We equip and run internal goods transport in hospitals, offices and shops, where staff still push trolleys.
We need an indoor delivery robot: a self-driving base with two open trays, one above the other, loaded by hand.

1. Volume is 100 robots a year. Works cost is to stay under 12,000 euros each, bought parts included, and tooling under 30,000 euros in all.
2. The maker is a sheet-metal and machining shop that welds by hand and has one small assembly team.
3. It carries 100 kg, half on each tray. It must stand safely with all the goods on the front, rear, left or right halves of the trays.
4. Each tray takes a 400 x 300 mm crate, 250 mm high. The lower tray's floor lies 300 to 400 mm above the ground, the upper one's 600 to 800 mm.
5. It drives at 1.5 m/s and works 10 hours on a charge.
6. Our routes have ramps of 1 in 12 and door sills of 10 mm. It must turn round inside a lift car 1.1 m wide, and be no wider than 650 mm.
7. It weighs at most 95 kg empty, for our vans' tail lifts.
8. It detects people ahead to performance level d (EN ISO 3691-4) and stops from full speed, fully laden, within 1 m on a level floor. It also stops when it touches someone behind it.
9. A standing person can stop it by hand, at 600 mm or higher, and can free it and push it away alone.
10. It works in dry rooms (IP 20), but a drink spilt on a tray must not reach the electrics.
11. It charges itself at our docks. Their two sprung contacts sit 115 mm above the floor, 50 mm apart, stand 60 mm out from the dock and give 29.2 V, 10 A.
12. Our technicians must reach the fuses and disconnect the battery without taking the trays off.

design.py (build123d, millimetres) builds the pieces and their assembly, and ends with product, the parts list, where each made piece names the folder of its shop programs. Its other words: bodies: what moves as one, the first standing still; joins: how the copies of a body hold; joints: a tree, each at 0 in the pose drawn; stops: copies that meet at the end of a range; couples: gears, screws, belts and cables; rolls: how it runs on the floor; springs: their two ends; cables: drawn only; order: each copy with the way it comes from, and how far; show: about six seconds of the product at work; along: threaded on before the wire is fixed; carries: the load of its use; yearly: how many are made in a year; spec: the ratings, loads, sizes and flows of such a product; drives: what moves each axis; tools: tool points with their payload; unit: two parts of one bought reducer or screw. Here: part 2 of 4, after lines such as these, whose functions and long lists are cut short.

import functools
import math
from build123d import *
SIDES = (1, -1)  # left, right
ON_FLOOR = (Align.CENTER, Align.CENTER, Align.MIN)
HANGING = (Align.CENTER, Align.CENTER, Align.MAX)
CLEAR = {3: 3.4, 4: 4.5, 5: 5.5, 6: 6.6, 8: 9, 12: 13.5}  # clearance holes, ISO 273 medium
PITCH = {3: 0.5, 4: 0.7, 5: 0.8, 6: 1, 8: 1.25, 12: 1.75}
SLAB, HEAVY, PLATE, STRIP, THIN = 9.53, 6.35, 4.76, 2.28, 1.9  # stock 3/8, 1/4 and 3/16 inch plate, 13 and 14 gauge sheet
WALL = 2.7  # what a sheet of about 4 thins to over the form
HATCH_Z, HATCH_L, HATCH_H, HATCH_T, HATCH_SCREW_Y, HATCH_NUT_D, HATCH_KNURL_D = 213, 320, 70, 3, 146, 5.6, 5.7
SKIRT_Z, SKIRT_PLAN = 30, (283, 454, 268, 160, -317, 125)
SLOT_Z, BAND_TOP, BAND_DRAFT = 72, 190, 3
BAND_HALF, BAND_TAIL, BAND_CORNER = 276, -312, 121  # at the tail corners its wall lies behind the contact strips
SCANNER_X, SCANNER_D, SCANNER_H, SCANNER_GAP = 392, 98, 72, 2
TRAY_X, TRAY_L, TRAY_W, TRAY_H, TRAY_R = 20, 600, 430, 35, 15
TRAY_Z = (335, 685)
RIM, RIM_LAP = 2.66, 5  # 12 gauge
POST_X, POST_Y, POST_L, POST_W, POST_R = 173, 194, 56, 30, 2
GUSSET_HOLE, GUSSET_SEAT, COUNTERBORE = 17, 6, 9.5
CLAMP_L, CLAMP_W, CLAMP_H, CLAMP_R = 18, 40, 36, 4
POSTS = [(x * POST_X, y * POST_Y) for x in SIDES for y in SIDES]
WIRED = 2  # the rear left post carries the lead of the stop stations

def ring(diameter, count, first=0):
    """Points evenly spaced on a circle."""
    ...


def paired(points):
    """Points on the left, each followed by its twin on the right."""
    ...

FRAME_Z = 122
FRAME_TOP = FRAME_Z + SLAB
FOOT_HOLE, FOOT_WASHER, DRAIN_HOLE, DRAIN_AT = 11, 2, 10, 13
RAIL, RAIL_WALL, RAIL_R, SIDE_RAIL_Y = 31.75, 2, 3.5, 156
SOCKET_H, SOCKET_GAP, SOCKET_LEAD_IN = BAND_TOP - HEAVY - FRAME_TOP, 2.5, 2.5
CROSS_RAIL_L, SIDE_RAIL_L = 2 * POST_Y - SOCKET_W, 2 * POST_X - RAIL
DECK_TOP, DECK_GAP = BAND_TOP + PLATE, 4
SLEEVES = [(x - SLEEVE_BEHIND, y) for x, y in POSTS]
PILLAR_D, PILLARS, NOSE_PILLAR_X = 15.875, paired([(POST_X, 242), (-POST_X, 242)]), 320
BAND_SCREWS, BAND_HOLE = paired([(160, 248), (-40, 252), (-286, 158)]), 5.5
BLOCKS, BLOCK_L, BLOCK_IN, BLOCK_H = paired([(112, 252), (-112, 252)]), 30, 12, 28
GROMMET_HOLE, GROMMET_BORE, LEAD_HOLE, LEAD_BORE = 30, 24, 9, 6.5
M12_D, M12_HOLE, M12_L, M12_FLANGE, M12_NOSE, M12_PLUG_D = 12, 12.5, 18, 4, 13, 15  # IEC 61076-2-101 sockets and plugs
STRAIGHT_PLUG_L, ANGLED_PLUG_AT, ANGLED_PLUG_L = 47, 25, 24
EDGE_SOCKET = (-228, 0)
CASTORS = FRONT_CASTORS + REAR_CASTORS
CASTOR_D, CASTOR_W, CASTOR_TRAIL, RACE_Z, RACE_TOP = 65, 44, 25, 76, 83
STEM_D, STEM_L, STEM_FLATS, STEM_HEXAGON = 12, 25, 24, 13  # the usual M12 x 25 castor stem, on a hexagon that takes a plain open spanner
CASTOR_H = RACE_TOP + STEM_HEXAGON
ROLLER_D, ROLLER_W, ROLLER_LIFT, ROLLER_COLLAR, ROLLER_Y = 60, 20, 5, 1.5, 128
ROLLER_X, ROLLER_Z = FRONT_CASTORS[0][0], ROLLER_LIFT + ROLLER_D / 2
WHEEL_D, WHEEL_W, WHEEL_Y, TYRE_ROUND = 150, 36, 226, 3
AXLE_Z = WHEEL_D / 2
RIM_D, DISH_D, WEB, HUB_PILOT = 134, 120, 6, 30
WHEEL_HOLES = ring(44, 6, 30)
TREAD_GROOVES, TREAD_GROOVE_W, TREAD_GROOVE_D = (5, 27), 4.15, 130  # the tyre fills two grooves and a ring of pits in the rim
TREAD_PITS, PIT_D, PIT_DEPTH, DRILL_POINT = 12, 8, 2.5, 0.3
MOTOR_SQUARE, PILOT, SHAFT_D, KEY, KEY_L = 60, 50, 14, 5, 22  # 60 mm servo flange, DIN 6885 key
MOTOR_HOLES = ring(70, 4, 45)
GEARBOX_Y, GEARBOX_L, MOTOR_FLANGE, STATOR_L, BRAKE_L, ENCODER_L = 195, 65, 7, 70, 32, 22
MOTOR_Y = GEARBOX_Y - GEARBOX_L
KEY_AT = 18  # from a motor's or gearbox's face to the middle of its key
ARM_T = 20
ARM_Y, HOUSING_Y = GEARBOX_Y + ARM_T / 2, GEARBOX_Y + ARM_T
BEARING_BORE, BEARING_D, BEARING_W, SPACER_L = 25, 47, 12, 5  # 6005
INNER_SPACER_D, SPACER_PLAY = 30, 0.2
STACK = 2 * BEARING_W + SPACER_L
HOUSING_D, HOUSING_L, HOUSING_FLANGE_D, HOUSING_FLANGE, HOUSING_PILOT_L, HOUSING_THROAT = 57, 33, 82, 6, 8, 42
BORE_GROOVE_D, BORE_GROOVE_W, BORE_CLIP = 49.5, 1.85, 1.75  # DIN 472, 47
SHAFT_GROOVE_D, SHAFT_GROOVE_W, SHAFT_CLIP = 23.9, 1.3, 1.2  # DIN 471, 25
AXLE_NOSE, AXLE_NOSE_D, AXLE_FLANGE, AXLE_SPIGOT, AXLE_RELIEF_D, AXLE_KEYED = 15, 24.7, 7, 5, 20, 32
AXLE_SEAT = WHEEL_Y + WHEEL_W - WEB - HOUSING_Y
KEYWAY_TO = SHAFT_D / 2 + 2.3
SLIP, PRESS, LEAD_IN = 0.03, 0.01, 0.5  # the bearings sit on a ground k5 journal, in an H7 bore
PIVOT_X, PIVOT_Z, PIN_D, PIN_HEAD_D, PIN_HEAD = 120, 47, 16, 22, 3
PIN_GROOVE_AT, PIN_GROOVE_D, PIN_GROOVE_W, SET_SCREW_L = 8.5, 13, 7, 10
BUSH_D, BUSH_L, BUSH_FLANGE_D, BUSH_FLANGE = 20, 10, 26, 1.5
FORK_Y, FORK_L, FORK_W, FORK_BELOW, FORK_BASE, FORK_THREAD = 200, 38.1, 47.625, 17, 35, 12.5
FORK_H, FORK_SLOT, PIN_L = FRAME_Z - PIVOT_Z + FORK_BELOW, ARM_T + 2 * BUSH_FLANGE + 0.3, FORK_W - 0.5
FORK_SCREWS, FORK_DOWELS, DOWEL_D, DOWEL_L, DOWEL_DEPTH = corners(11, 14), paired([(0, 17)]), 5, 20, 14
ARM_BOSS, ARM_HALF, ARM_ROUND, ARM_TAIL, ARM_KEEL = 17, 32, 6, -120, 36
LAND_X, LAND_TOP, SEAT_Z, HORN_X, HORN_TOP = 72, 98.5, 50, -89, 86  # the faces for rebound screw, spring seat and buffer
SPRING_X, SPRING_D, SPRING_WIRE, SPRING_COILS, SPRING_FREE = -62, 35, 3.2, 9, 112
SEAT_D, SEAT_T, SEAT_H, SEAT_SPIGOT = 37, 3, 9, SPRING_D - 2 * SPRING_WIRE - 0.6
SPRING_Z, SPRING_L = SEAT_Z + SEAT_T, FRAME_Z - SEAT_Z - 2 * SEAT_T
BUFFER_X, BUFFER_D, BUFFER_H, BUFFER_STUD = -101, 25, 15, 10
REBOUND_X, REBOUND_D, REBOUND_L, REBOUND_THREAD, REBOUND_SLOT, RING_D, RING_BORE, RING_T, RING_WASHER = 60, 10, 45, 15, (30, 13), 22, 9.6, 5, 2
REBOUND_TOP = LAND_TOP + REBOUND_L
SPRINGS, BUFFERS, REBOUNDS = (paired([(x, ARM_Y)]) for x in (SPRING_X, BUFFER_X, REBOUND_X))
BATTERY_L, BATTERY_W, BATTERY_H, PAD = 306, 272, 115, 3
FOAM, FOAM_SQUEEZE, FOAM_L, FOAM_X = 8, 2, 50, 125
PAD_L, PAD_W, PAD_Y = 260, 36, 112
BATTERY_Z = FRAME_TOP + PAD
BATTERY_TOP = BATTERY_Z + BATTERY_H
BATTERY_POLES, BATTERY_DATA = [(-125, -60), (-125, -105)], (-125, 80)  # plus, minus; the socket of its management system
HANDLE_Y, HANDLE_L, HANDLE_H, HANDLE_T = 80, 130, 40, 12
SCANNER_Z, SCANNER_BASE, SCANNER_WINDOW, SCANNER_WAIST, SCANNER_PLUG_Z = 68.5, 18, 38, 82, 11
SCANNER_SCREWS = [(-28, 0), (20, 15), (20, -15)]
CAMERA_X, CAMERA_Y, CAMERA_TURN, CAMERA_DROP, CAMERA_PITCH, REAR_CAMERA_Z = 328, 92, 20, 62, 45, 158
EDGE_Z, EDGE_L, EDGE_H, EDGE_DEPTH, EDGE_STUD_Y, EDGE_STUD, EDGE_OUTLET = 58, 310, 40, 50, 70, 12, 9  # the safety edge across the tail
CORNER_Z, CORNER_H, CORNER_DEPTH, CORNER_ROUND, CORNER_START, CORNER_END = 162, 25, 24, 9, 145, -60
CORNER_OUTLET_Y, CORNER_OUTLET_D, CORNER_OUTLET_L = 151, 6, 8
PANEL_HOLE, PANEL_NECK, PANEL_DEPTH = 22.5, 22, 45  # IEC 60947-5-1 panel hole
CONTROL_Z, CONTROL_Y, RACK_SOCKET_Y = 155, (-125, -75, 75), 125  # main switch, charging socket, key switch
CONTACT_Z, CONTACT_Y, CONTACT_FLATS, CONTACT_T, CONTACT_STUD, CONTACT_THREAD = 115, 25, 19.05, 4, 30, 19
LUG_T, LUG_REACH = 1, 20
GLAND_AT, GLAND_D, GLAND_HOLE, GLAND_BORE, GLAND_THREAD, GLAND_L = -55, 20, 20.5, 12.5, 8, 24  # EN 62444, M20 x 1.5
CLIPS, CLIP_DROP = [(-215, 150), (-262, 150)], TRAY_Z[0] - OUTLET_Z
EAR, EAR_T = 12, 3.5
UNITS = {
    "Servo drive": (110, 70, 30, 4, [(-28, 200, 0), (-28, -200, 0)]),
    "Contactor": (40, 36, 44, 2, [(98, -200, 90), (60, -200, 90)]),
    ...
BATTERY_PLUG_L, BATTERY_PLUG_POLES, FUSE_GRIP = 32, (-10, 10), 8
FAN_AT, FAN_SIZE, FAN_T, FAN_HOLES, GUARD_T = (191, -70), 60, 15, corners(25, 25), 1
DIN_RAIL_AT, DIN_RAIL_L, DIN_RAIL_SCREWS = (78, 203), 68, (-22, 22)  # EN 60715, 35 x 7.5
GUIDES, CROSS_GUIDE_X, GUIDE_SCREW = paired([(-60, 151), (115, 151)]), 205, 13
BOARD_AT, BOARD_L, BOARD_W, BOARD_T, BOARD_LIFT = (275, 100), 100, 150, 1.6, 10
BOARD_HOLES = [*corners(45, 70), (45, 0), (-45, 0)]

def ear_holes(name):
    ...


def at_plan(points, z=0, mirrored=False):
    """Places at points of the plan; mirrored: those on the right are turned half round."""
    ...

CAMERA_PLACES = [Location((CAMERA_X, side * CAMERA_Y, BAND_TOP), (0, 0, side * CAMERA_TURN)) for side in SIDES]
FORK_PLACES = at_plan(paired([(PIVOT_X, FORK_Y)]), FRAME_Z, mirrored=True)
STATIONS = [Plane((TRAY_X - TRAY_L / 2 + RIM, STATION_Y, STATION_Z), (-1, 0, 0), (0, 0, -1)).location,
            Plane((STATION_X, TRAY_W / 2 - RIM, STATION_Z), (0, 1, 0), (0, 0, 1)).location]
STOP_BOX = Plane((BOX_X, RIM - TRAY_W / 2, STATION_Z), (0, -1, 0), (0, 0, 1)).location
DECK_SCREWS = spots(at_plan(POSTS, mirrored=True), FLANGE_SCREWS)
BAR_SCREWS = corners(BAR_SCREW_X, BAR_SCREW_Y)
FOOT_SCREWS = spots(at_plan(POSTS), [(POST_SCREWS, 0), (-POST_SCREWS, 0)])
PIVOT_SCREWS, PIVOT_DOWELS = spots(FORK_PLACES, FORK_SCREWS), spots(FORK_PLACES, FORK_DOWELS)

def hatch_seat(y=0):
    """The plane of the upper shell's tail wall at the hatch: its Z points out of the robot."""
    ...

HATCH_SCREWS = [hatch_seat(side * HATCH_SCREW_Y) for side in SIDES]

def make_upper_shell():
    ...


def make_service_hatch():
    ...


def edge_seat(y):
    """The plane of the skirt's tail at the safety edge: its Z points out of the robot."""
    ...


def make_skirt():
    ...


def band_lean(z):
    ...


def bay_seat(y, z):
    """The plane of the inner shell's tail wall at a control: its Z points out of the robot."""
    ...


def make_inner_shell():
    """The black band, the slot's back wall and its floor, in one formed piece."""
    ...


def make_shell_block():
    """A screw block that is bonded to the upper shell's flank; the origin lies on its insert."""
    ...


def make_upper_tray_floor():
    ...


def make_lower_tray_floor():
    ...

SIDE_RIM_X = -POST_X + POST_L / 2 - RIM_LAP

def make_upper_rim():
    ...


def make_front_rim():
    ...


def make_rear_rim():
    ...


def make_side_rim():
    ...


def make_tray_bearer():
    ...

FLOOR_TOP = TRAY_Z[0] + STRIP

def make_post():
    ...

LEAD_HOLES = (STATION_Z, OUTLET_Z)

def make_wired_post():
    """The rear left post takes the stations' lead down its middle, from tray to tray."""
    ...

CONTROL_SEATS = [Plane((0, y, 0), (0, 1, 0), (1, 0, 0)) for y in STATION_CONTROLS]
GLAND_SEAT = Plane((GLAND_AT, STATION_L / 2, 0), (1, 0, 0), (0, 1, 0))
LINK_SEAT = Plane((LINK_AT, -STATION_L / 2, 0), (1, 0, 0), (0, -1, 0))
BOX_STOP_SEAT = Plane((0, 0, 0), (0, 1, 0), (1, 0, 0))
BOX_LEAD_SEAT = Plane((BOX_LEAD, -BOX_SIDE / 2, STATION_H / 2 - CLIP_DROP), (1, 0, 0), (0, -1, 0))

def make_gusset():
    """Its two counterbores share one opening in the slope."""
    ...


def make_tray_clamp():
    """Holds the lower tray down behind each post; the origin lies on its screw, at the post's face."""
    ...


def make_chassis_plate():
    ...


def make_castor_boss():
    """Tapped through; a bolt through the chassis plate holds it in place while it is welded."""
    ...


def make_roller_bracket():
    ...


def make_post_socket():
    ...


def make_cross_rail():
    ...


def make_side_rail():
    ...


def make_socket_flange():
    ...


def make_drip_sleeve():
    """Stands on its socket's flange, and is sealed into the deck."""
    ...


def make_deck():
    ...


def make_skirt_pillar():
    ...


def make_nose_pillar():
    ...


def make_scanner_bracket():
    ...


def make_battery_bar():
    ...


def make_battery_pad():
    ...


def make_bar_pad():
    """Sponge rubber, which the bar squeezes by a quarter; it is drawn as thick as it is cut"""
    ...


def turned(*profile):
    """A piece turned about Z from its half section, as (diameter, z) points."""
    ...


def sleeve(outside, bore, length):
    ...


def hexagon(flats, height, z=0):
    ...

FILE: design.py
def make_charging_contact():
    """A spanner holds its head while the nuts are tightened."""
    rim = CONTACT_FLATS - 1
    with BuildPart() as contact:
        add(hexagon(CONTACT_FLATS, CONTACT_T))
        add(turned((0, 0), (rim + 2 * CONTACT_T, 0), (rim, CONTACT_T), (0, CONTACT_T)), mode=Mode.INTERSECT)
        add(turned((0, -CONTACT_STUD), (5, -CONTACT_STUD), (6, LEAD_IN - CONTACT_STUD), (6, 0), (0, 0)))
    return contact.part


ARM_PIVOT = (PIVOT_X, PIVOT_Z - AXLE_Z)
REBOUND_SEAT, SPRING_SEAT = (Plane((x, z - AXLE_Z, 0), z_dir=(0, 1, 0)) for x, z in ((REBOUND_X, LAND_TOP), (SPRING_X, SEAT_Z)))


def arm_outline():
    """Seen from the right, about the axle: the pivot, the land for the rebound screw, the gearbox head, the spring's cradle and the horn under the buffer."""
    head, boss, pivot = ARM_HALF + 2, ARM_BOSS, ARM_PIVOT[1]
    land, seat, horn, keel = (z - AXLE_Z for z in (LAND_TOP, SEAT_Z, HORN_TOP, ARM_KEEL))
    with BuildSketch() as sketch:
        Polygon((PIVOT_X + boss, pivot - boss / 2), (PIVOT_X + boss, pivot + boss / 2), (PIVOT_X + boss / 2, pivot + boss), (LAND_X, land), (head + ARM_HALF - land, land),
                (head, ARM_HALF), (-head, ARM_HALF), (-head, seat), (HORN_X, seat), (HORN_X, horn), (ARM_TAIL, horn), (ARM_TAIL, seat + boss), (HORN_X, keel),
                (head, keel), (PIVOT_X + boss / 2, pivot - boss), align=None)
        fillet([v for v in sketch.vertices() if abs(v.Y - horn) > 0.01], ARM_ROUND)
        fillet([v for v in sketch.vertices() if abs(v.Y - horn) < 0.01], 2)
    return sketch.sketch


def make_swing_arm():
    """The same on both sides. Gearbox and bearing housing centre in its one bore."""
    with BuildPart() as arm:
        extrude(arm_outline(), amount=ARM_T / 2, both=True)
        Hole(PILOT / 2)
        with Locations(ARM_PIVOT):
            Hole(BUSH_D / 2)
        chamfer([e for e in arm.edges().filter_by(GeomType.CIRCLE) if e.is_closed], LEAD_IN)
        with Locations(*MOTOR_HOLES):
            Hole(CLEAR[5] / 2)
        with Locations(REBOUND_SEAT):
            Hole(3, REBOUND_THREAD)
            Hole(2.5, REBOUND_THREAD + 3 * PITCH[6])
        with Locations(SPRING_SEAT):
            Hole(3)
    return arm.part


def make_spring_seat():
    """One on the arm and one under the chassis; the spigot centres the spring's end coil."""
    return turned((CLEAR[6], 0), (SEAT_D, 0), (SEAT_D, SEAT_T), (SEAT_SPIGOT, SEAT_T), (SEAT_SPIGOT, 2 * SEAT_T), (SEAT_SPIGOT - SEAT_T, SEAT_H), (CLEAR[6], SEAT_H))


def make_suspension_spring():
    return sleeve(SPRING_D, SPRING_D - 2 * SPRING_WIRE, SPRING_L)


def make_pivot_fork():
    """Hangs from the chassis plate, where two spring pins set the wheel's toe. The origin lies on its top face, and Y points outboard."""
    with BuildPart() as fork:
        Box(FORK_L, FORK_W, FORK_H, align=HANGING)
        with Locations((0, ARM_Y - FORK_Y, -FORK_BASE)):
            Box(FORK_L, FORK_SLOT, FORK_H, align=HANGING, mode=Mode.SUBTRACT)
        with Locations(Plane((0, 0, PIVOT_Z - FRAME_Z), z_dir=(0, 1, 0))):
            Hole(PIN_D / 2)
        with Locations(*FORK_SCREWS):
            Hole(3, FORK_THREAD)
            Hole(2.5, FORK_THREAD + 3)
        with Locations(*FORK_DOWELS):
            Hole(DOWEL_D / 2, DOWEL_DEPTH)
        with Locations(Plane((0, PIN_GROOVE_AT - FORK_W / 2, -FORK_H), z_dir=(0, 0, -1))):
            Hole(3, FORK_BELOW)
    return fork.part


def make_pivot_pin():
    """Its head lies inboard and a set screw enters its groove from below, so that an arm comes out with the shells in place."""
    d, near, far = PIN_D - SLIP, PIN_GROOVE_W / 2 - PIN_GROOVE_AT, -PIN_GROOVE_W / 2 - PIN_GROOVE_AT
    return turned((0, -PIN_L), (d - 2, -PIN_L), (d, 1 - PIN_L), (d, far), (PIN_GROOVE_D, far), (PIN_GROOVE_D, near), (d, near), (d, 0),
                  (PIN_HEAD_D, 0), (PIN_HEAD_D, PIN_HEAD - LEAD_IN), (PIN_HEAD_D - 2 * LEAD_IN, PIN_HEAD), (0, PIN_HEAD))


def make_bearing_housing():
    """The origin lies on the face that seats on the arm, level with the bearings' shoulder."""
    pilot, c = PILOT - SLIP, LEAD_IN
    with BuildPart() as housing:
        add(turned((HOUSING_THROAT, -HOUSING_PILOT_L), (pilot - 2 * c, -HOUSING_PILOT_L), (pilot, c - HOUSING_PILOT_L), (pilot, 0), (HOUSING_FLANGE_D, 0), (HOUSING_FLANGE_D, HOUSING_FLANGE),
                   (HOUSING_D, HOUSING_FLANGE), (HOUSING_D, HOUSING_L - c), (HOUSING_D - 2 * c, HOUSING_L), (BEARING_D + 2 * c, HOUSING_L), (BEARING_D, HOUSING_L - c),
                   (BEARING_D, STACK + BORE_GROOVE_W), (BORE_GROOVE_D, STACK + BORE_GROOVE_W), (BORE_GROOVE_D, STACK), (BEARING_D, STACK), (BEARING_D, 0), (HOUSING_THROAT, 0)))
        with Locations(*MOTOR_HOLES):
            Hole(CLEAR[5] / 2)
    return housing.part


def make_inner_spacer():
    return sleeve(INNER_SPACER_D, BEARING_BORE + SPACER_PLAY, SPACER_L)


def make_outer_spacer():
    return sleeve(BEARING_D - SPACER_PLAY, HOUSING_THROAT, SPACER_L)


def make_stub_axle():
    """Hollow, keyed on the gearbox shaft; the origin is the bearing housing's."""
    seat, c, end = BEARING_BORE + PRESS, LEAD_IN, AXLE_SEAT + AXLE_SPIGOT
    spigot, keyed = HUB_PILOT - SLIP, AXLE_KEYED - AXLE_NOSE
    with BuildPart() as axle:
        add(turned((SHAFT_D + 2 * c, -AXLE_NOSE), (AXLE_NOSE_D - 2 * c, -AXLE_NOSE), (AXLE_NOSE_D, c - AXLE_NOSE), (AXLE_NOSE_D, -SHAFT_GROOVE_W), (SHAFT_GROOVE_D, -SHAFT_GROOVE_W),
                   (SHAFT_GROOVE_D, 0), (AXLE_NOSE_D, 0), (seat, 0.6), (seat, STACK), (HUB_PILOT, STACK), (HUB_PILOT, AXLE_SEAT - AXLE_FLANGE), (HOUSING_D, AXLE_SEAT - AXLE_FLANGE),
                   (HOUSING_D, AXLE_SEAT), (spigot, AXLE_SEAT), (spigot, end - c), (spigot - 2 * c, end), (AXLE_RELIEF_D, end), (AXLE_RELIEF_D, keyed), (SHAFT_D, keyed), (SHAFT_D, c - AXLE_NOSE)))
        with Locations((0, 0, -AXLE_NOSE)):
            Box(KEYWAY_TO, KEY, AXLE_KEYED, align=(Align.MIN, Align.CENTER, Align.MIN), mode=Mode.SUBTRACT)
        with Locations(*WHEEL_HOLES):
            Hole(3)
    return axle.part


def pit_seats():
    return [Plane((x, y, WHEEL_W / 2), z_dir=(x, y, 0)) for x, y in ring(RIM_D, TREAD_PITS)]


def tread_keys():
    """What the tyre fills in the rim: the grooves hold it sideways, the drilled pits carry the torque."""
    pit = turned((0, -PIT_DEPTH - DRILL_POINT * PIT_D), (PIT_D, -PIT_DEPTH), (PIT_D, 1), (0, 1))
    with BuildPart() as keys:
        with Locations(*((0, 0, z) for z in TREAD_GROOVES)):
            add(sleeve(RIM_D + 2, TREAD_GROOVE_D, TREAD_GROOVE_W))
        with Locations(*pit_seats()):
            add(pit)
    return keys.part


def make_wheel_rim():
    """Dished toward the robot, so that the outer bearing lies inside the tyre."""
    floor, c = WHEEL_W - WEB, LEAD_IN
    with BuildPart() as rim:
        add(turned((DISH_D + 2, 0), (RIM_D, 0), (RIM_D, WHEEL_W), (HUB_PILOT, WHEEL_W), (HUB_PILOT, floor + c), (HUB_PILOT + 2 * c, floor), (DISH_D - 6, floor), (DISH_D, floor - 3), (DISH_D, 1)))
        with Locations(*WHEEL_HOLES):
            Hole(CLEAR[6] / 2)
        add(tread_keys(), mode=Mode.SUBTRACT)
    return rim.part


def make_tyre():
    """Slightly crowned, which is also its draft."""
    shoulder = WHEEL_D / 2 - 0.4
    with BuildPart() as tyre:
        with BuildSketch(Plane.XZ) as section:
            Polygon((RIM_D / 2, 0), (shoulder, 0), (WHEEL_D / 2, WHEEL_W / 2), (shoulder, WHEEL_W), (RIM_D / 2, WHEEL_W), align=None)
            fillet([v for v in section.vertices() if abs(v.X - shoulder) < 0.01], TYRE_ROUND)
        revolve(axis=Axis.Z)
        add(tread_keys())
    return tyre.part


def make_power_board():
    with BuildPart() as board:
        Box(BOARD_L, BOARD_W, BOARD_T, align=ON_FLOOR)
        with Locations(*BOARD_HOLES):
            Hole(1.6)
    return board.part


# Bought units, drawn to their outside sizes


def make_gearbox():
    """Planetary, 8:1; the origin lies on its output face."""
    with BuildPart() as box:
        for z, length in ((0, 10), (20 - GEARBOX_L, 20)):
            with BuildSketch(Plane.XY.offset(z)):
                RectangleRounded(MOTOR_SQUARE, MOTOR_SQUARE, 4)
            extrude(amount=-length)
        Cylinder(MOTOR_SQUARE / 2 - 1, GEARBOX_L, align=HANGING)
        Cylinder((PILOT - SLIP) / 2, 3, align=ON_FLOOR)
        add(turned((0, 3), (17.1, 3), (17.1, -11.9), (45, -11.9), (45, -30.1), (26.1, -30.1), (26.1, -39.9), (32.1, -39.9), (32.1, -48.1), (26.1, -48.1),
                   (26.1, 3.5 - GEARBOX_L), (PILOT, 3.5 - GEARBOX_L), (PILOT, -GEARBOX_L), (0, -GEARBOX_L)), mode=Mode.SUBTRACT)
        for z, length in ((0, 10), (12 - GEARBOX_L, 12)):
            with Locations(*((x, y, z) for x, y in MOTOR_HOLES)):
                Cylinder(2.5, length, align=HANGING, mode=Mode.SUBTRACT)
    return box.part


def key_outline():
    with BuildSketch(Plane.ZY) as sketch:
        SlotOverall(KEY_L, KEY)
    return sketch.sketch


def make_gearbox_carrier():
    shaft = SHAFT_D - 0.02
    with BuildPart() as carrier:
        add(turned((0, 33), (shaft - 1, 33), (shaft, 32.5), (shaft, 3), (17, 3), (17, -12), (44, -12), (44, -30), (9, -30), (9, -16), (0, -16)))
        extrude(Pos(SHAFT_D / 2 - 3, 0, KEY_AT) * key_outline(), amount=KEY, dir=(1, 0, 0), mode=Mode.SUBTRACT)
    return carrier.part


def make_gearbox_sun():
    """The sun pinion with its bearing and its keyed hub for the motor shaft."""
    with BuildPart() as sun:
        add(turned((0, -17), (8, -17), (8, -31), (26, -31), (26, -40), (32, -40), (32, -48), (26, -48), (26, 4 - GEARBOX_L), (SHAFT_D, 4 - GEARBOX_L), (SHAFT_D, -34), (0, -34)))
        with Locations((0, 0, -34)):
            Box(KEYWAY_TO, KEY, GEARBOX_L, align=(Align.MIN, Align.CENTER, Align.MAX), mode=Mode.SUBTRACT)
    return sun.part


def make_shaft_key():
    with BuildPart() as key:
        extrude(key_outline(), amount=KEY, dir=(1, 0, 0))
    return key.part


def motor_section(top, length, socket):
    """A length of the motor's eight-sided case, with a socket on its rear side."""
    with BuildPart() as case:
        with BuildSketch(Plane.XY.offset(top)) as section:
            Rectangle(MOTOR_SQUARE, MOTOR_SQUARE)
            chamfer(section.vertices(), 18.5)
        extrude(amount=-length)
        with Locations(Plane((-MOTOR_SQUARE / 2, 0, top - length / 2), z_dir=(-1, 0, 0))):
            Cylinder(socket / 2, 12, align=ON_FLOOR)
        Hole(5.05)
    return case.part


def make_motor_stator():
    with BuildPart() as stator:
        add(motor_section(0, STATOR_L, 18))
        with BuildSketch():
            RectangleRounded(MOTOR_SQUARE, MOTOR_SQUARE, 4)
            with Locations(*MOTOR_HOLES):
                Circle(CLEAR[5] / 2, mode=Mode.SUBTRACT)
        extrude(amount=-MOTOR_FLANGE)
        Cylinder((PILOT - SLIP) / 2, 3, align=ON_FLOOR)
        add(turned((0, 3), (SHAFT_D + 0.1, 3), (SHAFT_D + 0.1, -11.9), (33, -11.9), (33, -62.1), (0, -62.1)), mode=Mode.SUBTRACT)
    return stator.part


def make_motor_rotor():
    end = 4 - STATOR_L - BRAKE_L - ENCODER_L
    shaft = SHAFT_D - 0.02
    with BuildPart() as rotor:
        add(turned((0, 30.5), (shaft - 1, 30.5), (shaft, 30), (shaft, -12), (32, -12), (32, -62), (10, -62), (10, end), (0, end)))
        extrude(Pos(SHAFT_D / 2 - 3, 0, KEY_AT) * key_outline(), amount=KEY, dir=(1, 0, 0), mode=Mode.SUBTRACT)
    return rotor.part


def make_motor_brake():
    return motor_section(-STATOR_L, BRAKE_L, 12)


def make_motor_encoder():
    with BuildPart() as encoder:
        add(motor_section(-STATOR_L - BRAKE_L, ENCODER_L, 14))
        with Locations((0, 0, -STATOR_L - BRAKE_L - ENCODER_L)):
            Cylinder(6, 2, align=ON_FLOOR)
    return encoder.part


def make_bearing_inner_ring():
    return sleeve(32, BEARING_BORE, BEARING_W)


def make_bearing_outer_ring():
    return turned((32.1, 0.3), (40, 0.3), (40, 0), (BEARING_D, 0), (BEARING_D, BEARING_W), (40, BEARING_W), (40, BEARING_W - 0.3), (32.1, BEARING_W - 0.3))


def open_ring(outside, bore, thickness, gap):
    with BuildPart() as clip:
        add(sleeve(outside, bore, thickness))
        Box(outside, gap, 2 * thickness, align=(Align.MIN, Align.CENTER, Align.CENTER), mode=Mode.SUBTRACT)
    return clip.part


def make_pivot_bush():
    return turned((PIN_D + SLIP, -BUSH_FLANGE), (BUSH_FLANGE_D, -BUSH_FLANGE), (BUSH_FLANGE_D, 0), (BUSH_D + 0.04, 0), (BUSH_D + 0.04, BUSH_L - BUSH_FLANGE), (PIN_D + SLIP, BUSH_L - BUSH_FLANGE))


def make_rubber_buffer():
    return turned((0, -BUFFER_STUD), (6, -BUFFER_STUD), (6, 0), (BUFFER_D, 0), (BUFFER_D, BUFFER_H), (0, BUFFER_H))


def make_castor_stem():
    """Race, spanner flats and threaded stem. The origin lies on the floor under the swivel, as for the fork."""
    top = CASTOR_H + STEM_L
    with BuildPart() as stem:
        add(turned((24.1, 74), (47, 74), (50, 77), (50, RACE_TOP), (STEM_D, RACE_TOP), (STEM_D, top - 1), (STEM_D - 2, top), (0, top), (0, 81), (34.1, 81), (34.1, 76.9), (24.1, 76.9)))
        add(hexagon(STEM_FLATS, STEM_HEXAGON, RACE_TOP))
    return stem.part


def make_castor_fork():
    with BuildPart() as fork:
        add(turned((0, 67), (42, 67), (46, 70), (46, 73.9), (24, 73.9), (24, 77), (34, 77), (34, 80.9), (0, 80.9)))
        with BuildSketch(Plane.XZ) as leg:
            Polygon((-19, 68), (-CASTOR_TRAIL - 15, 20), (-CASTOR_TRAIL + 9, 20), (18, 68), align=None)
            fillet(leg.vertices().group_by(Axis.Y)[0], 8)
            with Locations((-CASTOR_TRAIL, CASTOR_D / 2)):
                Circle(6.05, mode=Mode.SUBTRACT)
        extrude(amount=6.8, both=True)
    return fork.part


def make_castor_wheel():
    face = CASTOR_W / 2
    half = [(12, 7), (CASTOR_D - 4, 7), (CASTOR_D, 9), (CASTOR_D, face - 2), (CASTOR_D - 4, face), (48, face), (44, face - 3), (20, face - 3), (20, face), (0, face)]
    return turned(*half, *((d, -z) for d, z in reversed(half)))


def make_roller_stud():
    """The origin lies on its collar, where it seats on the bracket; a hexagon key drives it."""
    end = ROLLER_COLLAR + ROLLER_W
    with BuildPart() as stud:
        add(turned((0, -SLAB), (STEM_D - 2, -SLAB), (STEM_D, 1 - SLAB), (STEM_D, 0), (20, 0), (20, ROLLER_COLLAR - 0.1), (15, ROLLER_COLLAR - 0.1), (15, end - 2.9),
                   (20, end - 2.9), (20, end), (0, end)))
        add(hexagon(8, 6, end - 6), mode=Mode.SUBTRACT)
    return stud.part


def make_sill_roller():
    near, far = ROLLER_COLLAR, ROLLER_COLLAR + ROLLER_W
    return turned((15.1, near), (ROLLER_D - 4, near), (ROLLER_D, near + 2), (ROLLER_D, far - 2), (ROLLER_D - 4, far), (35, far), (35, far - 3), (15.1, far - 3))


def make_battery():
    with BuildPart() as battery:
        Box(BATTERY_L, BATTERY_W, BATTERY_H, align=ON_FLOOR)
        fillet(battery.edges().filter_by(Axis.Z), 10)
        chamfer(battery.edges().filter_by(Plane.XY), 2)
        with Locations(*((x, y, BATTERY_H) for x, y in BATTERY_POLES)):
            Cylinder(10, 14, align=ON_FLOOR)
        with Locations((*BATTERY_DATA, BATTERY_H)):
            Cylinder(7, 8, align=ON_FLOOR)
        for side in SIDES:  # carrying handles
            with BuildSketch(Plane.XZ.offset(side * HANDLE_Y)):
                with Locations((0, BATTERY_H)):
                    RectangleRounded(HANDLE_L, 2 * HANDLE_H, HANDLE_T + 6)
                    RectangleRounded(HANDLE_L - 2 * HANDLE_T, 2 * (HANDLE_H - HANDLE_T), 6, mode=Mode.SUBTRACT)
            extrude(amount=HANDLE_T * 0.75, both=True)
    return battery.part


def make_scanner():
    window = SCANNER_BASE + SCANNER_WINDOW
    with BuildPart() as scanner:
        add(turned((0, 0), (SCANNER_D, 0), (SCANNER_D, SCANNER_BASE - 2), (SCANNER_D - 4, SCANNER_BASE), (60, SCANNER_BASE), (60, window), (SCANNER_D, window),
                   (SCANNER_D, SCANNER_H - 3), (SCANNER_D - 6, SCANNER_H), (0, SCANNER_H)))
        with Locations(Plane((4 - SCANNER_D / 2, 0, SCANNER_PLUG_Z), z_dir=(-1, 0, 0))):
            Box(10, 20, 12, align=ON_FLOOR)
        with Locations(*SCANNER_SCREWS):
            Cylinder(2.5, 10, align=ON_FLOOR, mode=Mode.SUBTRACT)
    return scanner.part


def make_scanner_window():
    top = SCANNER_BASE + SCANNER_WINDOW
    return turned((SCANNER_WAIST - 4, SCANNER_BASE), (SCANNER_WAIST, SCANNER_BASE), (SCANNER_D - 2, top), (SCANNER_D - 6, top))


def make_depth_camera():
    """Looks along X; the origin lies on its back, on the socket between its two M3 holes."""
    with BuildPart() as camera:
        with BuildSketch(Plane.YZ):
            SlotOverall(90, 25)
        extrude(amount=25)
        with Locations(*(Plane((25, y, 0), z_dir=(1, 0, 0)) for y in (-30, -15, 3, 22))):
            Hole(4.5, 1)
        with Locations(*(Plane((0, side * CAMERA_PITCH / 2, 0), z_dir=(-1, 0, 0)) for side in SIDES)):
            Hole(1.5, 5)
        with Locations(Plane.YZ):
            Box(9, 3.5, 6, align=ON_FLOOR, mode=Mode.SUBTRACT)
    return camera.part


def make_safety_edge():
    """A hollow rubber profile on its rail; the origin lies on the rail's back, at the outlet of its lead."""
    with BuildPart() as edge:
        with BuildSketch(Plane.YZ) as section:
            Rectangle(EDGE_H, EDGE_DEPTH, align=(Align.CENTER, Align.MIN))
            fillet(section.vertices().group_by(Axis.Y)[-1], 16)
        extrude(amount=EDGE_L / 2, both=True)
        with Locations((EDGE_STUD_Y, 0), (-EDGE_STUD_Y, 0)):
            Cylinder(2.5, EDGE_STUD, align=HANGING)
        Cylinder(EDGE_OUTLET / 2, EDGE_STUD, align=HANGING)
    return edge.part


def make_left_corner_edge():
    """A rubber contact strip on an adhesive foot, as it lies on the inner shell's wall."""
    lean, centre = band_lean(CORNER_Z), (BAND_TAIL + BAND_CORNER, BAND_HALF - BAND_CORNER)
    tail, flank, half = BAND_TAIL + lean, BAND_HALF - lean, CORNER_H / 2
    draft = half * math.tan(math.radians(BAND_DRAFT))
    with BuildPart() as edge:
        with BuildLine(Plane.XY.offset(CORNER_Z)):
            Line((tail, CORNER_START), (tail, centre[1]))
            RadiusArc((tail, centre[1]), (centre[0], flank), BAND_CORNER - lean)
            Line((centre[0], flank), (CORNER_END, flank))
        with BuildSketch(Plane((tail, CORNER_START, CORNER_Z), (-1, 0, 0), (0, 1, 0))) as section:
            Polygon((draft, -half), (CORNER_DEPTH, -half), (CORNER_DEPTH, half), (-draft, half), align=None)
            fillet(section.vertices().group_by(Axis.X)[-1], CORNER_ROUND)
        sweep()
        with Locations(bay_seat(CORNER_OUTLET_Y, CORNER_Z).offset(1)):
            Cylinder(CORNER_OUTLET_D / 2, CORNER_OUTLET_L + 1, align=HANGING)
    return edge.part


def make_right_corner_edge():
    with BuildPart() as edge:
        add(mirror(make_left_corner_edge(), Plane.XZ, mode=Mode.PRIVATE))
    return edge.part


def flanged_unit(name, sockets, fins=0):
    """A case on a base with screw ears; sockets are (x, y, z) middles of 10 mm plug housings and terminals."""
    length, width, height, _, _ = UNITS[name]
    with BuildPart() as unit:
        with BuildSketch():
            RectangleRounded(length + 2 * EAR, width, 3)
            with Locations(*ear_holes(name)):
                Circle(CLEAR[4] / 2, mode=Mode.SUBTRACT)
        extrude(amount=EAR_T)
        with BuildSketch():
            RectangleRounded(length, width, 3)
        extrude(amount=height)
        if fins:
            with Locations((-0.15 * length, 0, height)):
                with GridLocations(0, (width - 12) / fins, 1, fins):
                    Box(0.6 * length, 4, 6, align=HANGING, mode=Mode.SUBTRACT)
        with Locations(*sockets):
            Box(10, 10, 10)
    return unit.part


SOCKETS = {
    "Servo drive": {"motor": (-58, 0, 17), "encoder": (-58, -14, 17), "brake": (-58, 14, 17), "plus": (42, 0, 31), "minus": (26, 0, 31), "control": (42, -22, 31), "safety": (42, 22, 31)},
    "Contactor": {"in": (11, 0, 45), "out": (-11, 0, 45), "coil": (0, -12, 45), "mirror": (0, 12, 45)},
    "Precharge resistor": {"in": (8, 0, 15), "out": (-8, 0, 15)},
    "Computer": {"scanner": (78, -34, 26), "left camera": (78, -21, 40), "right camera": (78, -8, 32), "can": (78, 5, 40), "rear camera": (78, 25, 30),
                 "supply": (8, -55, 42), "imu": (60, -55, 30), "router": (-30, 55, 36)},
    "Converter": {"in": (20, 0, 23), "out": (-20, 0, 23)},
    "Router": {"data": (-27, -35, 17), "supply": (-14, -35, 17)},
    "Inertial sensor": {"data": (0, 0, 11)},
    "Battery socket": {"plus": (-10, 10, 19), "minus": (10, 10, 19)},
    "Main fuse": {"in": (-12, 0, 29), "out": (12, 0, 29)},
    "Fuse block": {f"{name} {end}": (x, y, 27) for name, x in (("supply", -16), ("socket", 0), ("dock", 16)) for end, y in (("in", 6), ("out", -6))},
    "Minus bar": {"battery": (21, 0, 15), "right drive": (7, 0, 15), "left drive": (-7, 0, 15), "board": (-21, 0, 15)},
}
ANTENNAS = [(-18, 12), (18, 12)]


def deck_unit(name, fins=0):
    return flanged_unit(name, SOCKETS[name].values(), fins)


def make_router():
    """Sold with its two stub antennas."""
    with BuildPart() as router:
        add(deck_unit("Router"))
        with Locations(*((x, y, UNITS["Router"][2]) for x, y in ANTENNAS)):
            add(turned((0, 0), (10, 0), (10, 10), (8, 38), (5, 40), (0, 40)))
    return router.part


def fuse_holder(name, count, grip):
    """Its blade fuses stand out toward the hatch; grip is the width and height of one."""
    length, width, height, _, _ = UNITS[name]
    with BuildPart() as holder:
        add(deck_unit(name))
        with Locations((0, width / 2, height / 2)):
            with GridLocations(length / count, 0, count, 1):
                Box(grip[0], 2 * FUSE_GRIP, grip[1])
    return holder.part


def make_battery_plug():
    """The free half of the battery's connector, with its pull handle; the origin is the fixed half's."""
    length, width, height, _, _ = UNITS["Battery socket"]
    with BuildPart() as plug:
        with Locations((0, -(width + BATTERY_PLUG_L) / 2, 1)):
            Box(length, BATTERY_PLUG_L, height - 1, align=ON_FLOOR)
        with Locations((-length / 4, -(width + BATTERY_PLUG_L) / 2, height)):
            Box(length / 2, 6, 14, align=ON_FLOOR)
    return plug.part

def make_din_rail():
    with BuildPart() as rail:
        with BuildSketch(Plane.YZ):
            half = [(13.5, 0), (13.5, 6.5), (17.5, 6.5), (17.5, 7.5), (12.5, 7.5), (12.5, 1)]
            Polygon(*half, *((-y, z) for y, z in reversed(half)), align=None)
        extrude(amount=DIN_RAIL_L / 2, both=True)
        with Locations(*((x, 0) for x in DIN_RAIL_SCREWS)):
            Hole(CLEAR[4] / 2)
    return rail.part


SAFETY_W, SAFETY_H = 67.5, 52
SAFETY_SOCKETS = {"edge": (-13, -25), "right drive": (0, -25), "feedback": (13, -25), "first coil": (26, -25),
                  "left drive": (-26, 4), "supply": (0, -12), "second coil": (26, -12), "scanner": (13, 4), "rack": (0, 17)}


def make_safety_controller():
    with BuildPart() as controller:
        with Locations((0, 0, 4)):
            Box(SAFETY_W, 68, SAFETY_H - 4, align=ON_FLOOR)
        Box(SAFETY_W, 28, 7.5, align=ON_FLOOR, mode=Mode.SUBTRACT)
        with Locations((0, 0, 6.5)):
            Box(SAFETY_W, 35, 1, align=ON_FLOOR, mode=Mode.SUBTRACT)
        with Locations(*((x, y, SAFETY_H) for x, y in SAFETY_SOCKETS.values())):
            Box(10, 10, 6)
    return controller.part


def make_cable_clip():
    """Hangs from its adhesive foot; the leads pass along X."""
    with BuildPart() as clip:
        with BuildSketch(Plane.YZ):
            with Locations((0, -CLIP_DROP / 2 - 3)):
                RectangleRounded(15, CLIP_DROP + 6, 3)
            with Locations((0, -CLIP_DROP)):
                RectangleRounded(11, 8, 2, mode=Mode.SUBTRACT)
        extrude(amount=4, both=True)
        Box(20, 20, 2, align=HANGING)
    return clip.part


def m12_socket():
    """A keyed bulkhead socket; the origin lies on its flange, and the plug comes from below."""
    with BuildPart() as socket:
        add(hexagon(17, M12_FLANGE, -M12_FLANGE))
        add(turned((0, -M12_FLANGE), (8, -M12_FLANGE), (8, -M12_NOSE), (M12_D, -M12_NOSE), (M12_D, M12_L), (0, M12_L)))
    return socket.part


def m12_plug(length):
    """Coupling nut and moulded body; the origin is its socket's."""
    mouth = -M12_FLANGE - 1
    return turned((M12_D, mouth), (M12_PLUG_D, mouth), (M12_PLUG_D, mouth - 12), (M12_PLUG_D - 2, mouth - 12), (M12_PLUG_D - 2, 3 - length), (M12_PLUG_D - 6, -length),
                  (0, -length), (0, -M12_NOSE), (M12_D, -M12_NOSE))


def make_rack_plug():
    """Angled, with its lead upward."""
    with BuildPart() as plug:
        add(m12_plug(ANGLED_PLUG_AT + 7))
        with Locations(Plane((0, 0, -ANGLED_PLUG_AT), z_dir=(0, -1, 0))):
            Cone(5.5, 4, ANGLED_PLUG_L, align=ON_FLOOR)
    return plug.part


def make_cable_gland():
    """The origin lies on its shoulder."""
    with BuildPart() as gland:
        add(hexagon(24, 4))
        add(hexagon(24, 10, 8))
        add(turned((0, -GLAND_THREAD), (GLAND_D, -GLAND_THREAD), (GLAND_D, 18), (23, 18), (17, GLAND_L), (0, GLAND_L)))
        Hole(GLAND_BORE / 2)
    return gland.part


def make_ring_lug():
    with BuildPart() as lug:
        Cylinder(6, LUG_T, align=ON_FLOOR)
        Box(5, LUG_REACH, LUG_T, align=(Align.CENTER, Align.MAX, Align.MIN))
        with Locations(Plane((0, -LUG_REACH, 2.5), z_dir=(0, 1, 0))):
            Cylinder(2.5, 8, align=ON_FLOOR)
        Hole(3.2)
    return lug.part


def make_cable_guide():
    with BuildPart() as guide:
        with BuildSketch(Plane.YZ):
            with Locations((0, 38)):
                RectangleRounded(24, 76, 4)
            with Locations((0, 44)):
                RectangleRounded(20, 58, 2, mode=Mode.SUBTRACT)
        extrude(amount=4, both=True)
        Box(GUIDE_SCREW + 6, 14, EAR_T, align=(Align.MIN, Align.CENTER, Align.MIN))
        with Locations((GUIDE_SCREW, 0)):
            Hole(CLEAR[4] / 2)
    return guide.part


def grommet(panel, hole=GROMMET_HOLE, bore=GROMMET_BORE):
    lip = hole + (hole - bore) * 0.6
    return turned((bore, -2), (lip, -2), (lip, 0), (hole, 0), (hole, panel), (hole + 5, panel), (hole + 5, panel + 2), (bore, panel + 2))


def panel_control(*head):
    """A control for a 22 mm hole: threaded neck and contact block below z = 0, its head above."""
    return turned((0, -PANEL_DEPTH), (20, -PANEL_DEPTH), (20, -16), (PANEL_NECK, -16), (PANEL_NECK, 0), *head)


def make_stop_button():
    return panel_control((32, 0), (32, 9), (22, 9), (22, 17), (40, 19), (40, 25), (32, 29), (0, 31))


def make_signal_lamp():
    return panel_control((29, 0), (29, 6), (26, 6), (26, 14), (20, 18), (0, 19))


def push_button(collar):
    """The button lies sunk in a collar of that height."""
    return panel_control((30, 0), (30, collar), (23, collar), (23, 5), (0, 5))


def handled_switch(diameter, handle):
    with BuildPart() as switch:
        add(panel_control((diameter, 0), (diameter, 4), (diameter - 6, 7), (0, 7)))
        with Locations((0, 0, 7)):
            Box(*handle, align=ON_FLOOR)
    return switch.part


def make_key_switch():
    """Off and on; its key comes out in both."""
    with BuildPart() as switch:
        add(panel_control((30, 0), (30, 4), (24, 7), (0, 7)))
        with Locations((0, 0, 7)):
            Box(2.5, 8, 15, align=HANGING, mode=Mode.SUBTRACT)
    return switch.part


def make_fan():
    with BuildPart() as fan:
        with BuildSketch():
            RectangleRounded(FAN_SIZE, FAN_SIZE, 4)
            Circle(28, mode=Mode.SUBTRACT)
            Circle(12)
            with PolarLocations(20, 7):
                Rectangle(19, 4, rotation=20)
            with Locations(*FAN_HOLES):
                Circle(CLEAR[4] / 2, mode=Mode.SUBTRACT)
        extrude(amount=FAN_T)
    return fan.part


def make_fan_guard():
    with BuildPart() as guard:
        with BuildSketch():
            RectangleRounded(FAN_SIZE, FAN_SIZE, 4)
            for radius in (28, 22, 16):
                Circle(radius, mode=Mode.SUBTRACT)
                Circle(radius - 4.8)
            with PolarLocations(0, 2, 45, 180):
                Rectangle(FAN_SIZE, 2)
            with Locations(*FAN_HOLES):
                Circle(CLEAR[4] / 2, mode=Mode.SUBTRACT)
        extrude(amount=GUARD_T)
    return guard.part


# Standard parts
KEY_SIZE = {3: 2.5, 4: 3, 5: 4, 6: 5, 8: 6}
CAP_HEAD = {3: 5.5, 4: 7, 5: 8.5, 6: 10, 8: 13}
BUTTON_HEAD = {4: (7.6, 2.2, 2.5), 6: (10.5, 3.3, 4)}


def socket_screw(size, length, head, key):
    top = head[-1][1]
    with BuildPart() as screw:
        add(turned((0, -length), (size - 1, -length), (size, 0.5 - length), (size, 0), *head, (0, top)))
        with BuildSketch(Plane.XY.offset(top)):
            RegularPolygon(key / 2, 6, major_radius=False)
        extrude(amount=-0.55 * top, mode=Mode.SUBTRACT)
    return screw.part


@functools.cache
def cap_screw(size, length):
    """ISO 4762"""
    d = CAP_HEAD[size]
    return socket_screw(size, length, [(d, 0), (d, 0.9 * size), (0.9 * d, size)], KEY_SIZE[size])


@functools.cache
def button_screw(size, length):
    """ISO 7380"""
    d, height, key = BUTTON_HEAD[size]
    return socket_screw(size, length, [(d, 0), (d, 0.15 * height), (0.85 * d, 0.6 * height), (0.5 * d, height)], key)


def nut(size, flats, height):
    with BuildPart() as piece:
        add(hexagon(flats, height))
        Hole(size / 2)
    return piece.part


def lock_nut(size, flats, metal, height):
    """ISO 7040"""
    with BuildPart() as piece:
        add(nut(size, flats, metal))
        add(turned((size, metal), (0.94 * flats, metal), (0.8 * flats, height), (size, height)))
    return piece.part


def make_set_screw():
    """ISO 4026, M6"""
    with BuildPart() as screw:
        add(turned((0, -SET_SCREW_L), (4.8, -SET_SCREW_L), (6, 0.6 - SET_SCREW_L), (6, 0), (0, 0)))
        add(hexagon(3, 3.9, -3.9), mode=Mode.SUBTRACT)
    return screw.part


def make_board_standoff():
    with BuildPart() as standoff:
        add(hexagon(5.5, BOARD_LIFT))
        Cylinder(1.5, 5, align=HANGING)
        with Locations((0, 0, BOARD_LIFT)):
            Hole(1.5, 7)
    return standoff.part


# Places


def on_axle(side, y, x=0, z=AXLE_Z):
    """A place on the axle, or on a line beside it, with Z pointing outward."""
    return Plane((x, side * y, z), (1, 0, 0), (0, side, 0)).location


def on_axles(y, points=((0, 0),)):
    return [on_axle(side, y) * Pos(*point) for side in SIDES for point in points]


def on_pivot(side, y):
    return on_axle(side, y, PIVOT_X, PIVOT_Z)


FLIP = Location((0, 0, 0), (180, 0, 0))


def from_below(points, z):
    return [place * FLIP for place in at_plan(points, z)]


def on_posts(face, z, up=1):
    """A place on the front (1) or rear (-1) face of each post, with X pointing away from it and Z up or down."""
    return [Plane((x + face * POST_L / 2, y, z), (face, 0, 0), (0, 0, up)).location for x, y in POSTS]


FRONT_GUSSETS, UNDER_GUSSETS = on_posts(1, FLOOR_TOP), on_posts(-1, TRAY_Z[0] - HEAVY, -1)
TOP_GUSSETS = [place for face in SIDES for place in on_posts(face, TRAY_Z[1] - HEAVY, -1)]
GUSSETS = FRONT_GUSSETS + TOP_GUSSETS + UNDER_GUSSETS
CLAMPS = [Plane((x - POST_L / 2, y, FLOOR_TOP + CLAMP_H / 2), (-1, 0, 0), (0, 0, -math.copysign(1, y))).location for x, y in POSTS]
SIDEWAYS, UPRIGHT = Location((GUSSET_SEAT, 0, 0), (0, 90, 0)), Pos(GUSSET_HOLE, 0, GUSSET_SEAT)
CONTROLS = [bay_seat(y, CONTROL_Z).location for y in CONTROL_Y]
STOPS, LAMPS, RESETS, RELEASES = ([place * seat.location for place in STATIONS] for seat in CONTROL_SEATS)
STATION_PLACES = STOPS + LAMPS + RESETS + RELEASES
GLANDS = [place * GLAND_SEAT.location for place in STATIONS]
LINK_GLAND, BOX_STOP, BOX_OUTLET = STATIONS[0] * LINK_SEAT.location, STOP_BOX * BOX_STOP_SEAT.location, STOP_BOX * BOX_LEAD_SEAT.location
POST_GROMMETS = [Plane((POSTS[WIRED][0], POST_Y - POST_W / 2, z), z_dir=(0, -1, 0)).location for z in LEAD_HOLES]
RACK_SOCKET_PLACE, EDGE_SOCKET_PLACE = bay_seat(RACK_SOCKET_Y, CONTROL_Z).location * FLIP, Location((*EDGE_SOCKET, FRAME_Z))
ROLLERS = [on_axle(side, ROLLER_Y + SLAB, ROLLER_X, ROLLER_Z) for side in SIDES]
SEATS = at_plan(SPRINGS, SEAT_Z) + from_below(SPRINGS, FRAME_Z)
CONTACTS = [bay_seat(side * CONTACT_Y, CONTACT_Z).location for side in SIDES]
BEHIND_WALL = Pos(0, 0, -WALL) * FLIP
CAMERAS = [place * Pos(0, 0, -CAMERA_DROP) for place in CAMERA_PLACES]
BEARINGS = [(0, 0, 0), (0, 0, BEARING_W + SPACER_L)]
REAR_CAMERA = bay_seat(0, REAR_CAMERA_Z).location * Plane((0, 0, 0), (0, 0, 1), (0, 1, 0)).location
EDGE_STUDS = [edge_seat(side * EDGE_STUD_Y).location * BEHIND_WALL for side in SIDES]
# On each contact's stud a first nut holds the contact; the lug lies between it and a second nut, so no plastic is in that joint
WASHER_T, NUT_H, SPRING_WASHER_T = 1.6, 5.2, 1.6
CONTACT_NUTS = [place * BEHIND_WALL * Pos(0, 0, WASHER_T) for place in CONTACTS]
LUGS = [place * Pos(0, 0, NUT_H) for place in CONTACT_NUTS]
SKIRT_SCREWS = [*PILLARS, (NOSE_PILLAR_X, 0)]
BOARD_TOP = DECK_TOP + BOARD_LIFT + BOARD_T


def each(places, piece):
    return [place * piece for place in places]


if __name__ == "__main__":
    assembly = Compound(children=[
        Location() * make_upper_shell(),  # Upper shell-1
        Location() * make_skirt(),  # Skirt-1
        Location() * make_inner_shell(),  # Inner shell-1
        *each(at_plan(BLOCKS, DECK_TOP, mirrored=True), make_shell_block()),  # Shell block
        *each(from_below(BLOCKS, DECK_TOP), turned((5, 0), (6, 0), (6, -8), (5, -8))),  # Block insert
        *each(from_below(BLOCKS, BAND_TOP), sleeve(10, 5.3, 1)),  # Shell washer
        *each(from_below(BLOCKS, BAND_TOP - 1), cap_screw(5, 12)),  # Shell screw, nylon patch
        hatch_seat().location * make_service_hatch(),  # Service hatch-1
        *each([seat.location * BEHIND_WALL for seat in HATCH_SCREWS], turned((4, 0.2 - WALL), (HATCH_KNURL_D, 0.2 - WALL), (HATCH_KNURL_D, 0), (10, 0), (10, 3), (4, 3))),  # Hatch nut
        *each([seat.offset(HATCH_T).location for seat in HATCH_SCREWS], sleeve(12, 4.3, 1)),  # Hatch washer
        *each([seat.offset(HATCH_T + 1).location for seat in HATCH_SCREWS], button_screw(4, 10)),  # Hatch screw, nylon patch
        *each(from_below(BAND_SCREWS, BAND_TOP - WALL), sleeve(12, 4.3, 1)),  # Band washer
        *each(from_below(BAND_SCREWS, BAND_TOP - WALL - 1), cap_screw(4, 8)),  # Band screw, nylon patch
        *each(at_plan(PILLARS, SKIRT_Z + WALL), make_skirt_pillar()),  # Skirt pillar
        Location((NOSE_PILLAR_X, 0, SKIRT_Z + WALL)) * make_nose_pillar(),  # Nose pillar-1
        *each(at_plan(PILLARS, FRAME_TOP), cap_screw(6, 20)),  # Pillar screw, thread lock
        Location((NOSE_PILLAR_X, 0, SCANNER_Z)) * button_screw(6, 14),  # Nose pillar screw, thread lock-1
        *each(from_below(SKIRT_SCREWS, SKIRT_Z), sleeve(18, 6.4, 1.6)),  # Skirt washer
        *each(from_below(SKIRT_SCREWS, SKIRT_Z - 1.6), button_screw(6, 14)),  # Skirt screw, nylon patch

        Location((TRAY_X, 0, TRAY_Z[0])) * make_lower_tray_floor(),  # Lower tray floor-1
        Location((TRAY_X, 0, TRAY_Z[1])) * make_upper_tray_floor(),  # Upper tray floor-1
        Location((TRAY_X + TRAY_L / 2, 0, TRAY_Z[0])) * make_front_rim(),  # Front rim-1
        Location((TRAY_X - TRAY_L / 2, 0, TRAY_Z[0]), (0, 0, 180)) * make_rear_rim(),  # Rear rim-1
        *each([Location((SIDE_RIM_X, y, TRAY_Z[0]), (90, 0, 0)) for y in (TRAY_W / 2, RIM - TRAY_W / 2)], make_side_rim()),  # Side rim
        *each([Location((TRAY_X + end * TRAY_L / 2, 0, TRAY_Z[1]), (0, 0, 90 - 90 * end)) for end in SIDES], make_upper_rim()),  # Upper rim
        *each([Location((end * POST_X, 0, z - HEAVY)) for z in TRAY_Z for end in SIDES], make_tray_bearer()),  # Tray bearer
        Location((*POSTS[WIRED], FRAME_TOP)) * make_wired_post(),  # Wired post-1
        *each(at_plan(POSTS[:WIRED] + POSTS[WIRED + 1:], FRAME_TOP), make_post()),  # Post
        *each(GUSSETS, make_gusset()),  # Gusset
        *each(CLAMPS, make_tray_clamp()),  # Tray clamp
        *each([place * Pos(0, 0, GUSSET_HOLE) * SIDEWAYS for place in GUSSETS], cap_screw(5, 16)),  # Gusset screw, thread lock
        *each([place * SIDEWAYS for place in CLAMPS], cap_screw(5, 16)),  # Clamp screw, thread lock
        *each([place * UPRIGHT for place in FRONT_GUSSETS], cap_screw(5, 16)),  # Tray screw, thread lock
        *each([place * UPRIGHT for place in TOP_GUSSETS + UNDER_GUSSETS], cap_screw(5, 12)),  # Bearer screw, thread lock
        *each(from_below(FOOT_SCREWS, FRAME_Z), sleeve(24, 8.4, FOOT_WASHER)),  # Post washer
        *each(from_below(FOOT_SCREWS, FRAME_Z - FOOT_WASHER), cap_screw(8, 30)),  # Post screw, thread lock

        Location((0, 0, FRAME_Z)) * make_chassis_plate(),  # Chassis plate-1
        *each(at_plan(POSTS, FRAME_TOP), make_post_socket()),  # Post socket
        *each(at_plan(POSTS, FRAME_TOP + SOCKET_H, mirrored=True), make_socket_flange()),  # Socket flange
        *each([Location((end * POST_X, CROSS_RAIL_L / 2, FRAME_TOP + RAIL / 2), (90, 0, 0)) for end in SIDES], make_cross_rail()),  # Cross rail
        *each([Location((-SIDE_RAIL_L / 2, side * SIDE_RAIL_Y, FRAME_TOP + RAIL / 2), (0, 90, 0)) for side in SIDES], make_side_rail()),  # Side rail
        Location((0, 0, BAND_TOP)) * make_deck(),  # Deck-1
        *each(at_plan(DECK_SCREWS, DECK_TOP), cap_screw(6, 12)),  # Deck screw, thread lock
        *each(at_plan(SLEEVES, BAND_TOP), make_drip_sleeve()),  # Drip sleeve
        *each(at_plan(CASTORS, CASTOR_H), make_castor_boss()),  # Castor boss
        *each(at_plan(CASTORS), make_castor_stem()),  # Castor stem, thread lock
        *each(at_plan(CASTORS), make_castor_fork()),  # Castor fork
        *each([Location((x - CASTOR_TRAIL, y, CASTOR_D / 2), (90, 0, 0)) for x, y in CASTORS], make_castor_wheel()),  # Castor wheel
        *each([on_axle(-1, -y, ROLLER_X, ROLLER_Z) for y in (ROLLER_Y + SLAB, -ROLLER_Y)], make_roller_bracket()),  # Roller bracket
        *each(ROLLERS, make_roller_stud()),  # Roller stud, thread lock
        *each(ROLLERS, make_sill_roller()),  # Sill roller

        *each(FORK_PLACES, make_pivot_fork()),  # Pivot fork
        *each(at_plan(PIVOT_DOWELS, FRAME_TOP - DOWEL_L), sleeve(DOWEL_D, 3, DOWEL_L)),  # Fork pin
        *each(at_plan(PIVOT_SCREWS, FRAME_TOP), cap_screw(6, 20)),  # Fork screw, thread lock
        *each([on_pivot(side, FORK_Y - FORK_W / 2) * FLIP for side in SIDES], make_pivot_pin()),  # Pivot pin
        *each(from_below(paired([(PIVOT_X, FORK_Y - FORK_W / 2 + PIN_GROOVE_AT)]), PIVOT_Z - PIN_GROOVE_D / 2 - SET_SCREW_L), make_set_screw()),  # Pin set screw, thread lock
        *each([on_axle(-1, -side * ARM_Y) for side in SIDES], make_swing_arm()),  # Swing arm
        *each([place for side in SIDES for place in (on_pivot(side, GEARBOX_Y), on_pivot(side, HOUSING_Y) * FLIP)], make_pivot_bush()),  # Pivot bush
        *each(SEATS, make_spring_seat()),  # Spring seat
        *each([place * Pos(0, 0, SEAT_H) for place in SEATS], cap_screw(6, 20)),  # Seat screw, thread lock
        *each(at_plan(SPRINGS, SPRING_Z), make_suspension_spring()),  # Suspension spring
        *each(at_plan(REBOUNDS, LAND_TOP), sleeve(REBOUND_D, 6.4, REBOUND_L)),  # Rebound spacer
        *each(at_plan(REBOUNDS, REBOUND_TOP - RING_T), sleeve(RING_D, RING_BORE, RING_T)),  # Rebound buffer
        *each(at_plan(REBOUNDS, REBOUND_TOP), sleeve(RING_D, CLEAR[6], RING_WASHER)),  # Rebound washer
        *each(at_plan(REBOUNDS, REBOUND_TOP + RING_WASHER), cap_screw(6, 60)),  # Rebound screw, thread lock
        *each(from_below(BUFFERS, FRAME_Z), make_rubber_buffer()),  # Rubber buffer

        *each(on_axles(GEARBOX_Y), make_gearbox()),  # Gearbox
        *each(on_axles(GEARBOX_Y), make_gearbox_carrier()),  # Gearbox carrier
        *each(on_axles(GEARBOX_Y), make_gearbox_sun()),  # Gearbox sun
        *each([place for y in (GEARBOX_Y, MOTOR_Y) for place in on_axles(y + KEY_AT, [(SHAFT_D / 2 - 3, 0)])], make_shaft_key()),  # Shaft key
        *each(on_axles(MOTOR_Y), make_motor_stator()),  # Motor stator
        *each(on_axles(MOTOR_Y), make_motor_rotor()),  # Motor rotor
        *each(on_axles(MOTOR_Y), make_motor_brake()),  # Motor brake
        *each(on_axles(MOTOR_Y), make_motor_encoder()),  # Motor encoder
        *each([place * FLIP for place in on_axles(MOTOR_Y - MOTOR_FLANGE, MOTOR_HOLES)], cap_screw(5, 16)),  # Motor screw, thread lock
        *each(on_axles(HOUSING_Y), make_bearing_housing()),  # Bearing housing
        *each(on_axles(HOUSING_Y + HOUSING_FLANGE, MOTOR_HOLES), cap_screw(5, 35)),  # Housing screw, thread lock
        *each(on_axles(HOUSING_Y, BEARINGS), make_bearing_inner_ring()),  # Bearing inner ring
        *each(on_axles(HOUSING_Y, BEARINGS), make_bearing_outer_ring()),  # Bearing outer ring
        *each(on_axles(HOUSING_Y + BEARING_W), make_inner_spacer()),  # Inner spacer
        *each(on_axles(HOUSING_Y + BEARING_W), make_outer_spacer()),  # Outer spacer
        *each(on_axles(HOUSING_Y + STACK), open_ring(BORE_GROOVE_D, 41, BORE_CLIP, 9)),  # Housing circlip
        *each(on_axles(HOUSING_Y - SHAFT_CLIP), open_ring(30, SHAFT_GROOVE_D, SHAFT_CLIP, 3)),  # Axle circlip
        *each(on_axles(HOUSING_Y), make_stub_axle()),  # Stub axle
        *each(on_axles(WHEEL_Y), make_wheel_rim()),  # Wheel rim
        *each(on_axles(WHEEL_Y), make_tyre()),  # Tyre
        *each(on_axles(WHEEL_Y + WHEEL_W, WHEEL_HOLES), button_screw(6, 12)),  # Wheel screw, thread lock

        Location((0, 0, BATTERY_Z)) * make_battery(),  # Battery-1
        *each(at_plan(paired([(0, PAD_Y)]), FRAME_TOP), make_battery_pad()),  # Battery pad
        *each(at_plan([(FOAM_X, 0), (-FOAM_X, 0)], BATTERY_TOP - FOAM_SQUEEZE / 2), make_bar_pad()),  # Bar pad
        Location((0, 0, DECK_TOP)) * make_battery_bar(),  # Battery bar-1
        *each(at_plan(BAR_SCREWS, DECK_TOP + STRIP), sleeve(12, 4.3, 1)),  # Bar washer
        *each(at_plan(BAR_SCREWS, DECK_TOP + STRIP + 1), cap_screw(4, 8)),  # Bar screw, thread lock
        Location() * make_scanner_bracket(),  # Scanner bracket-1
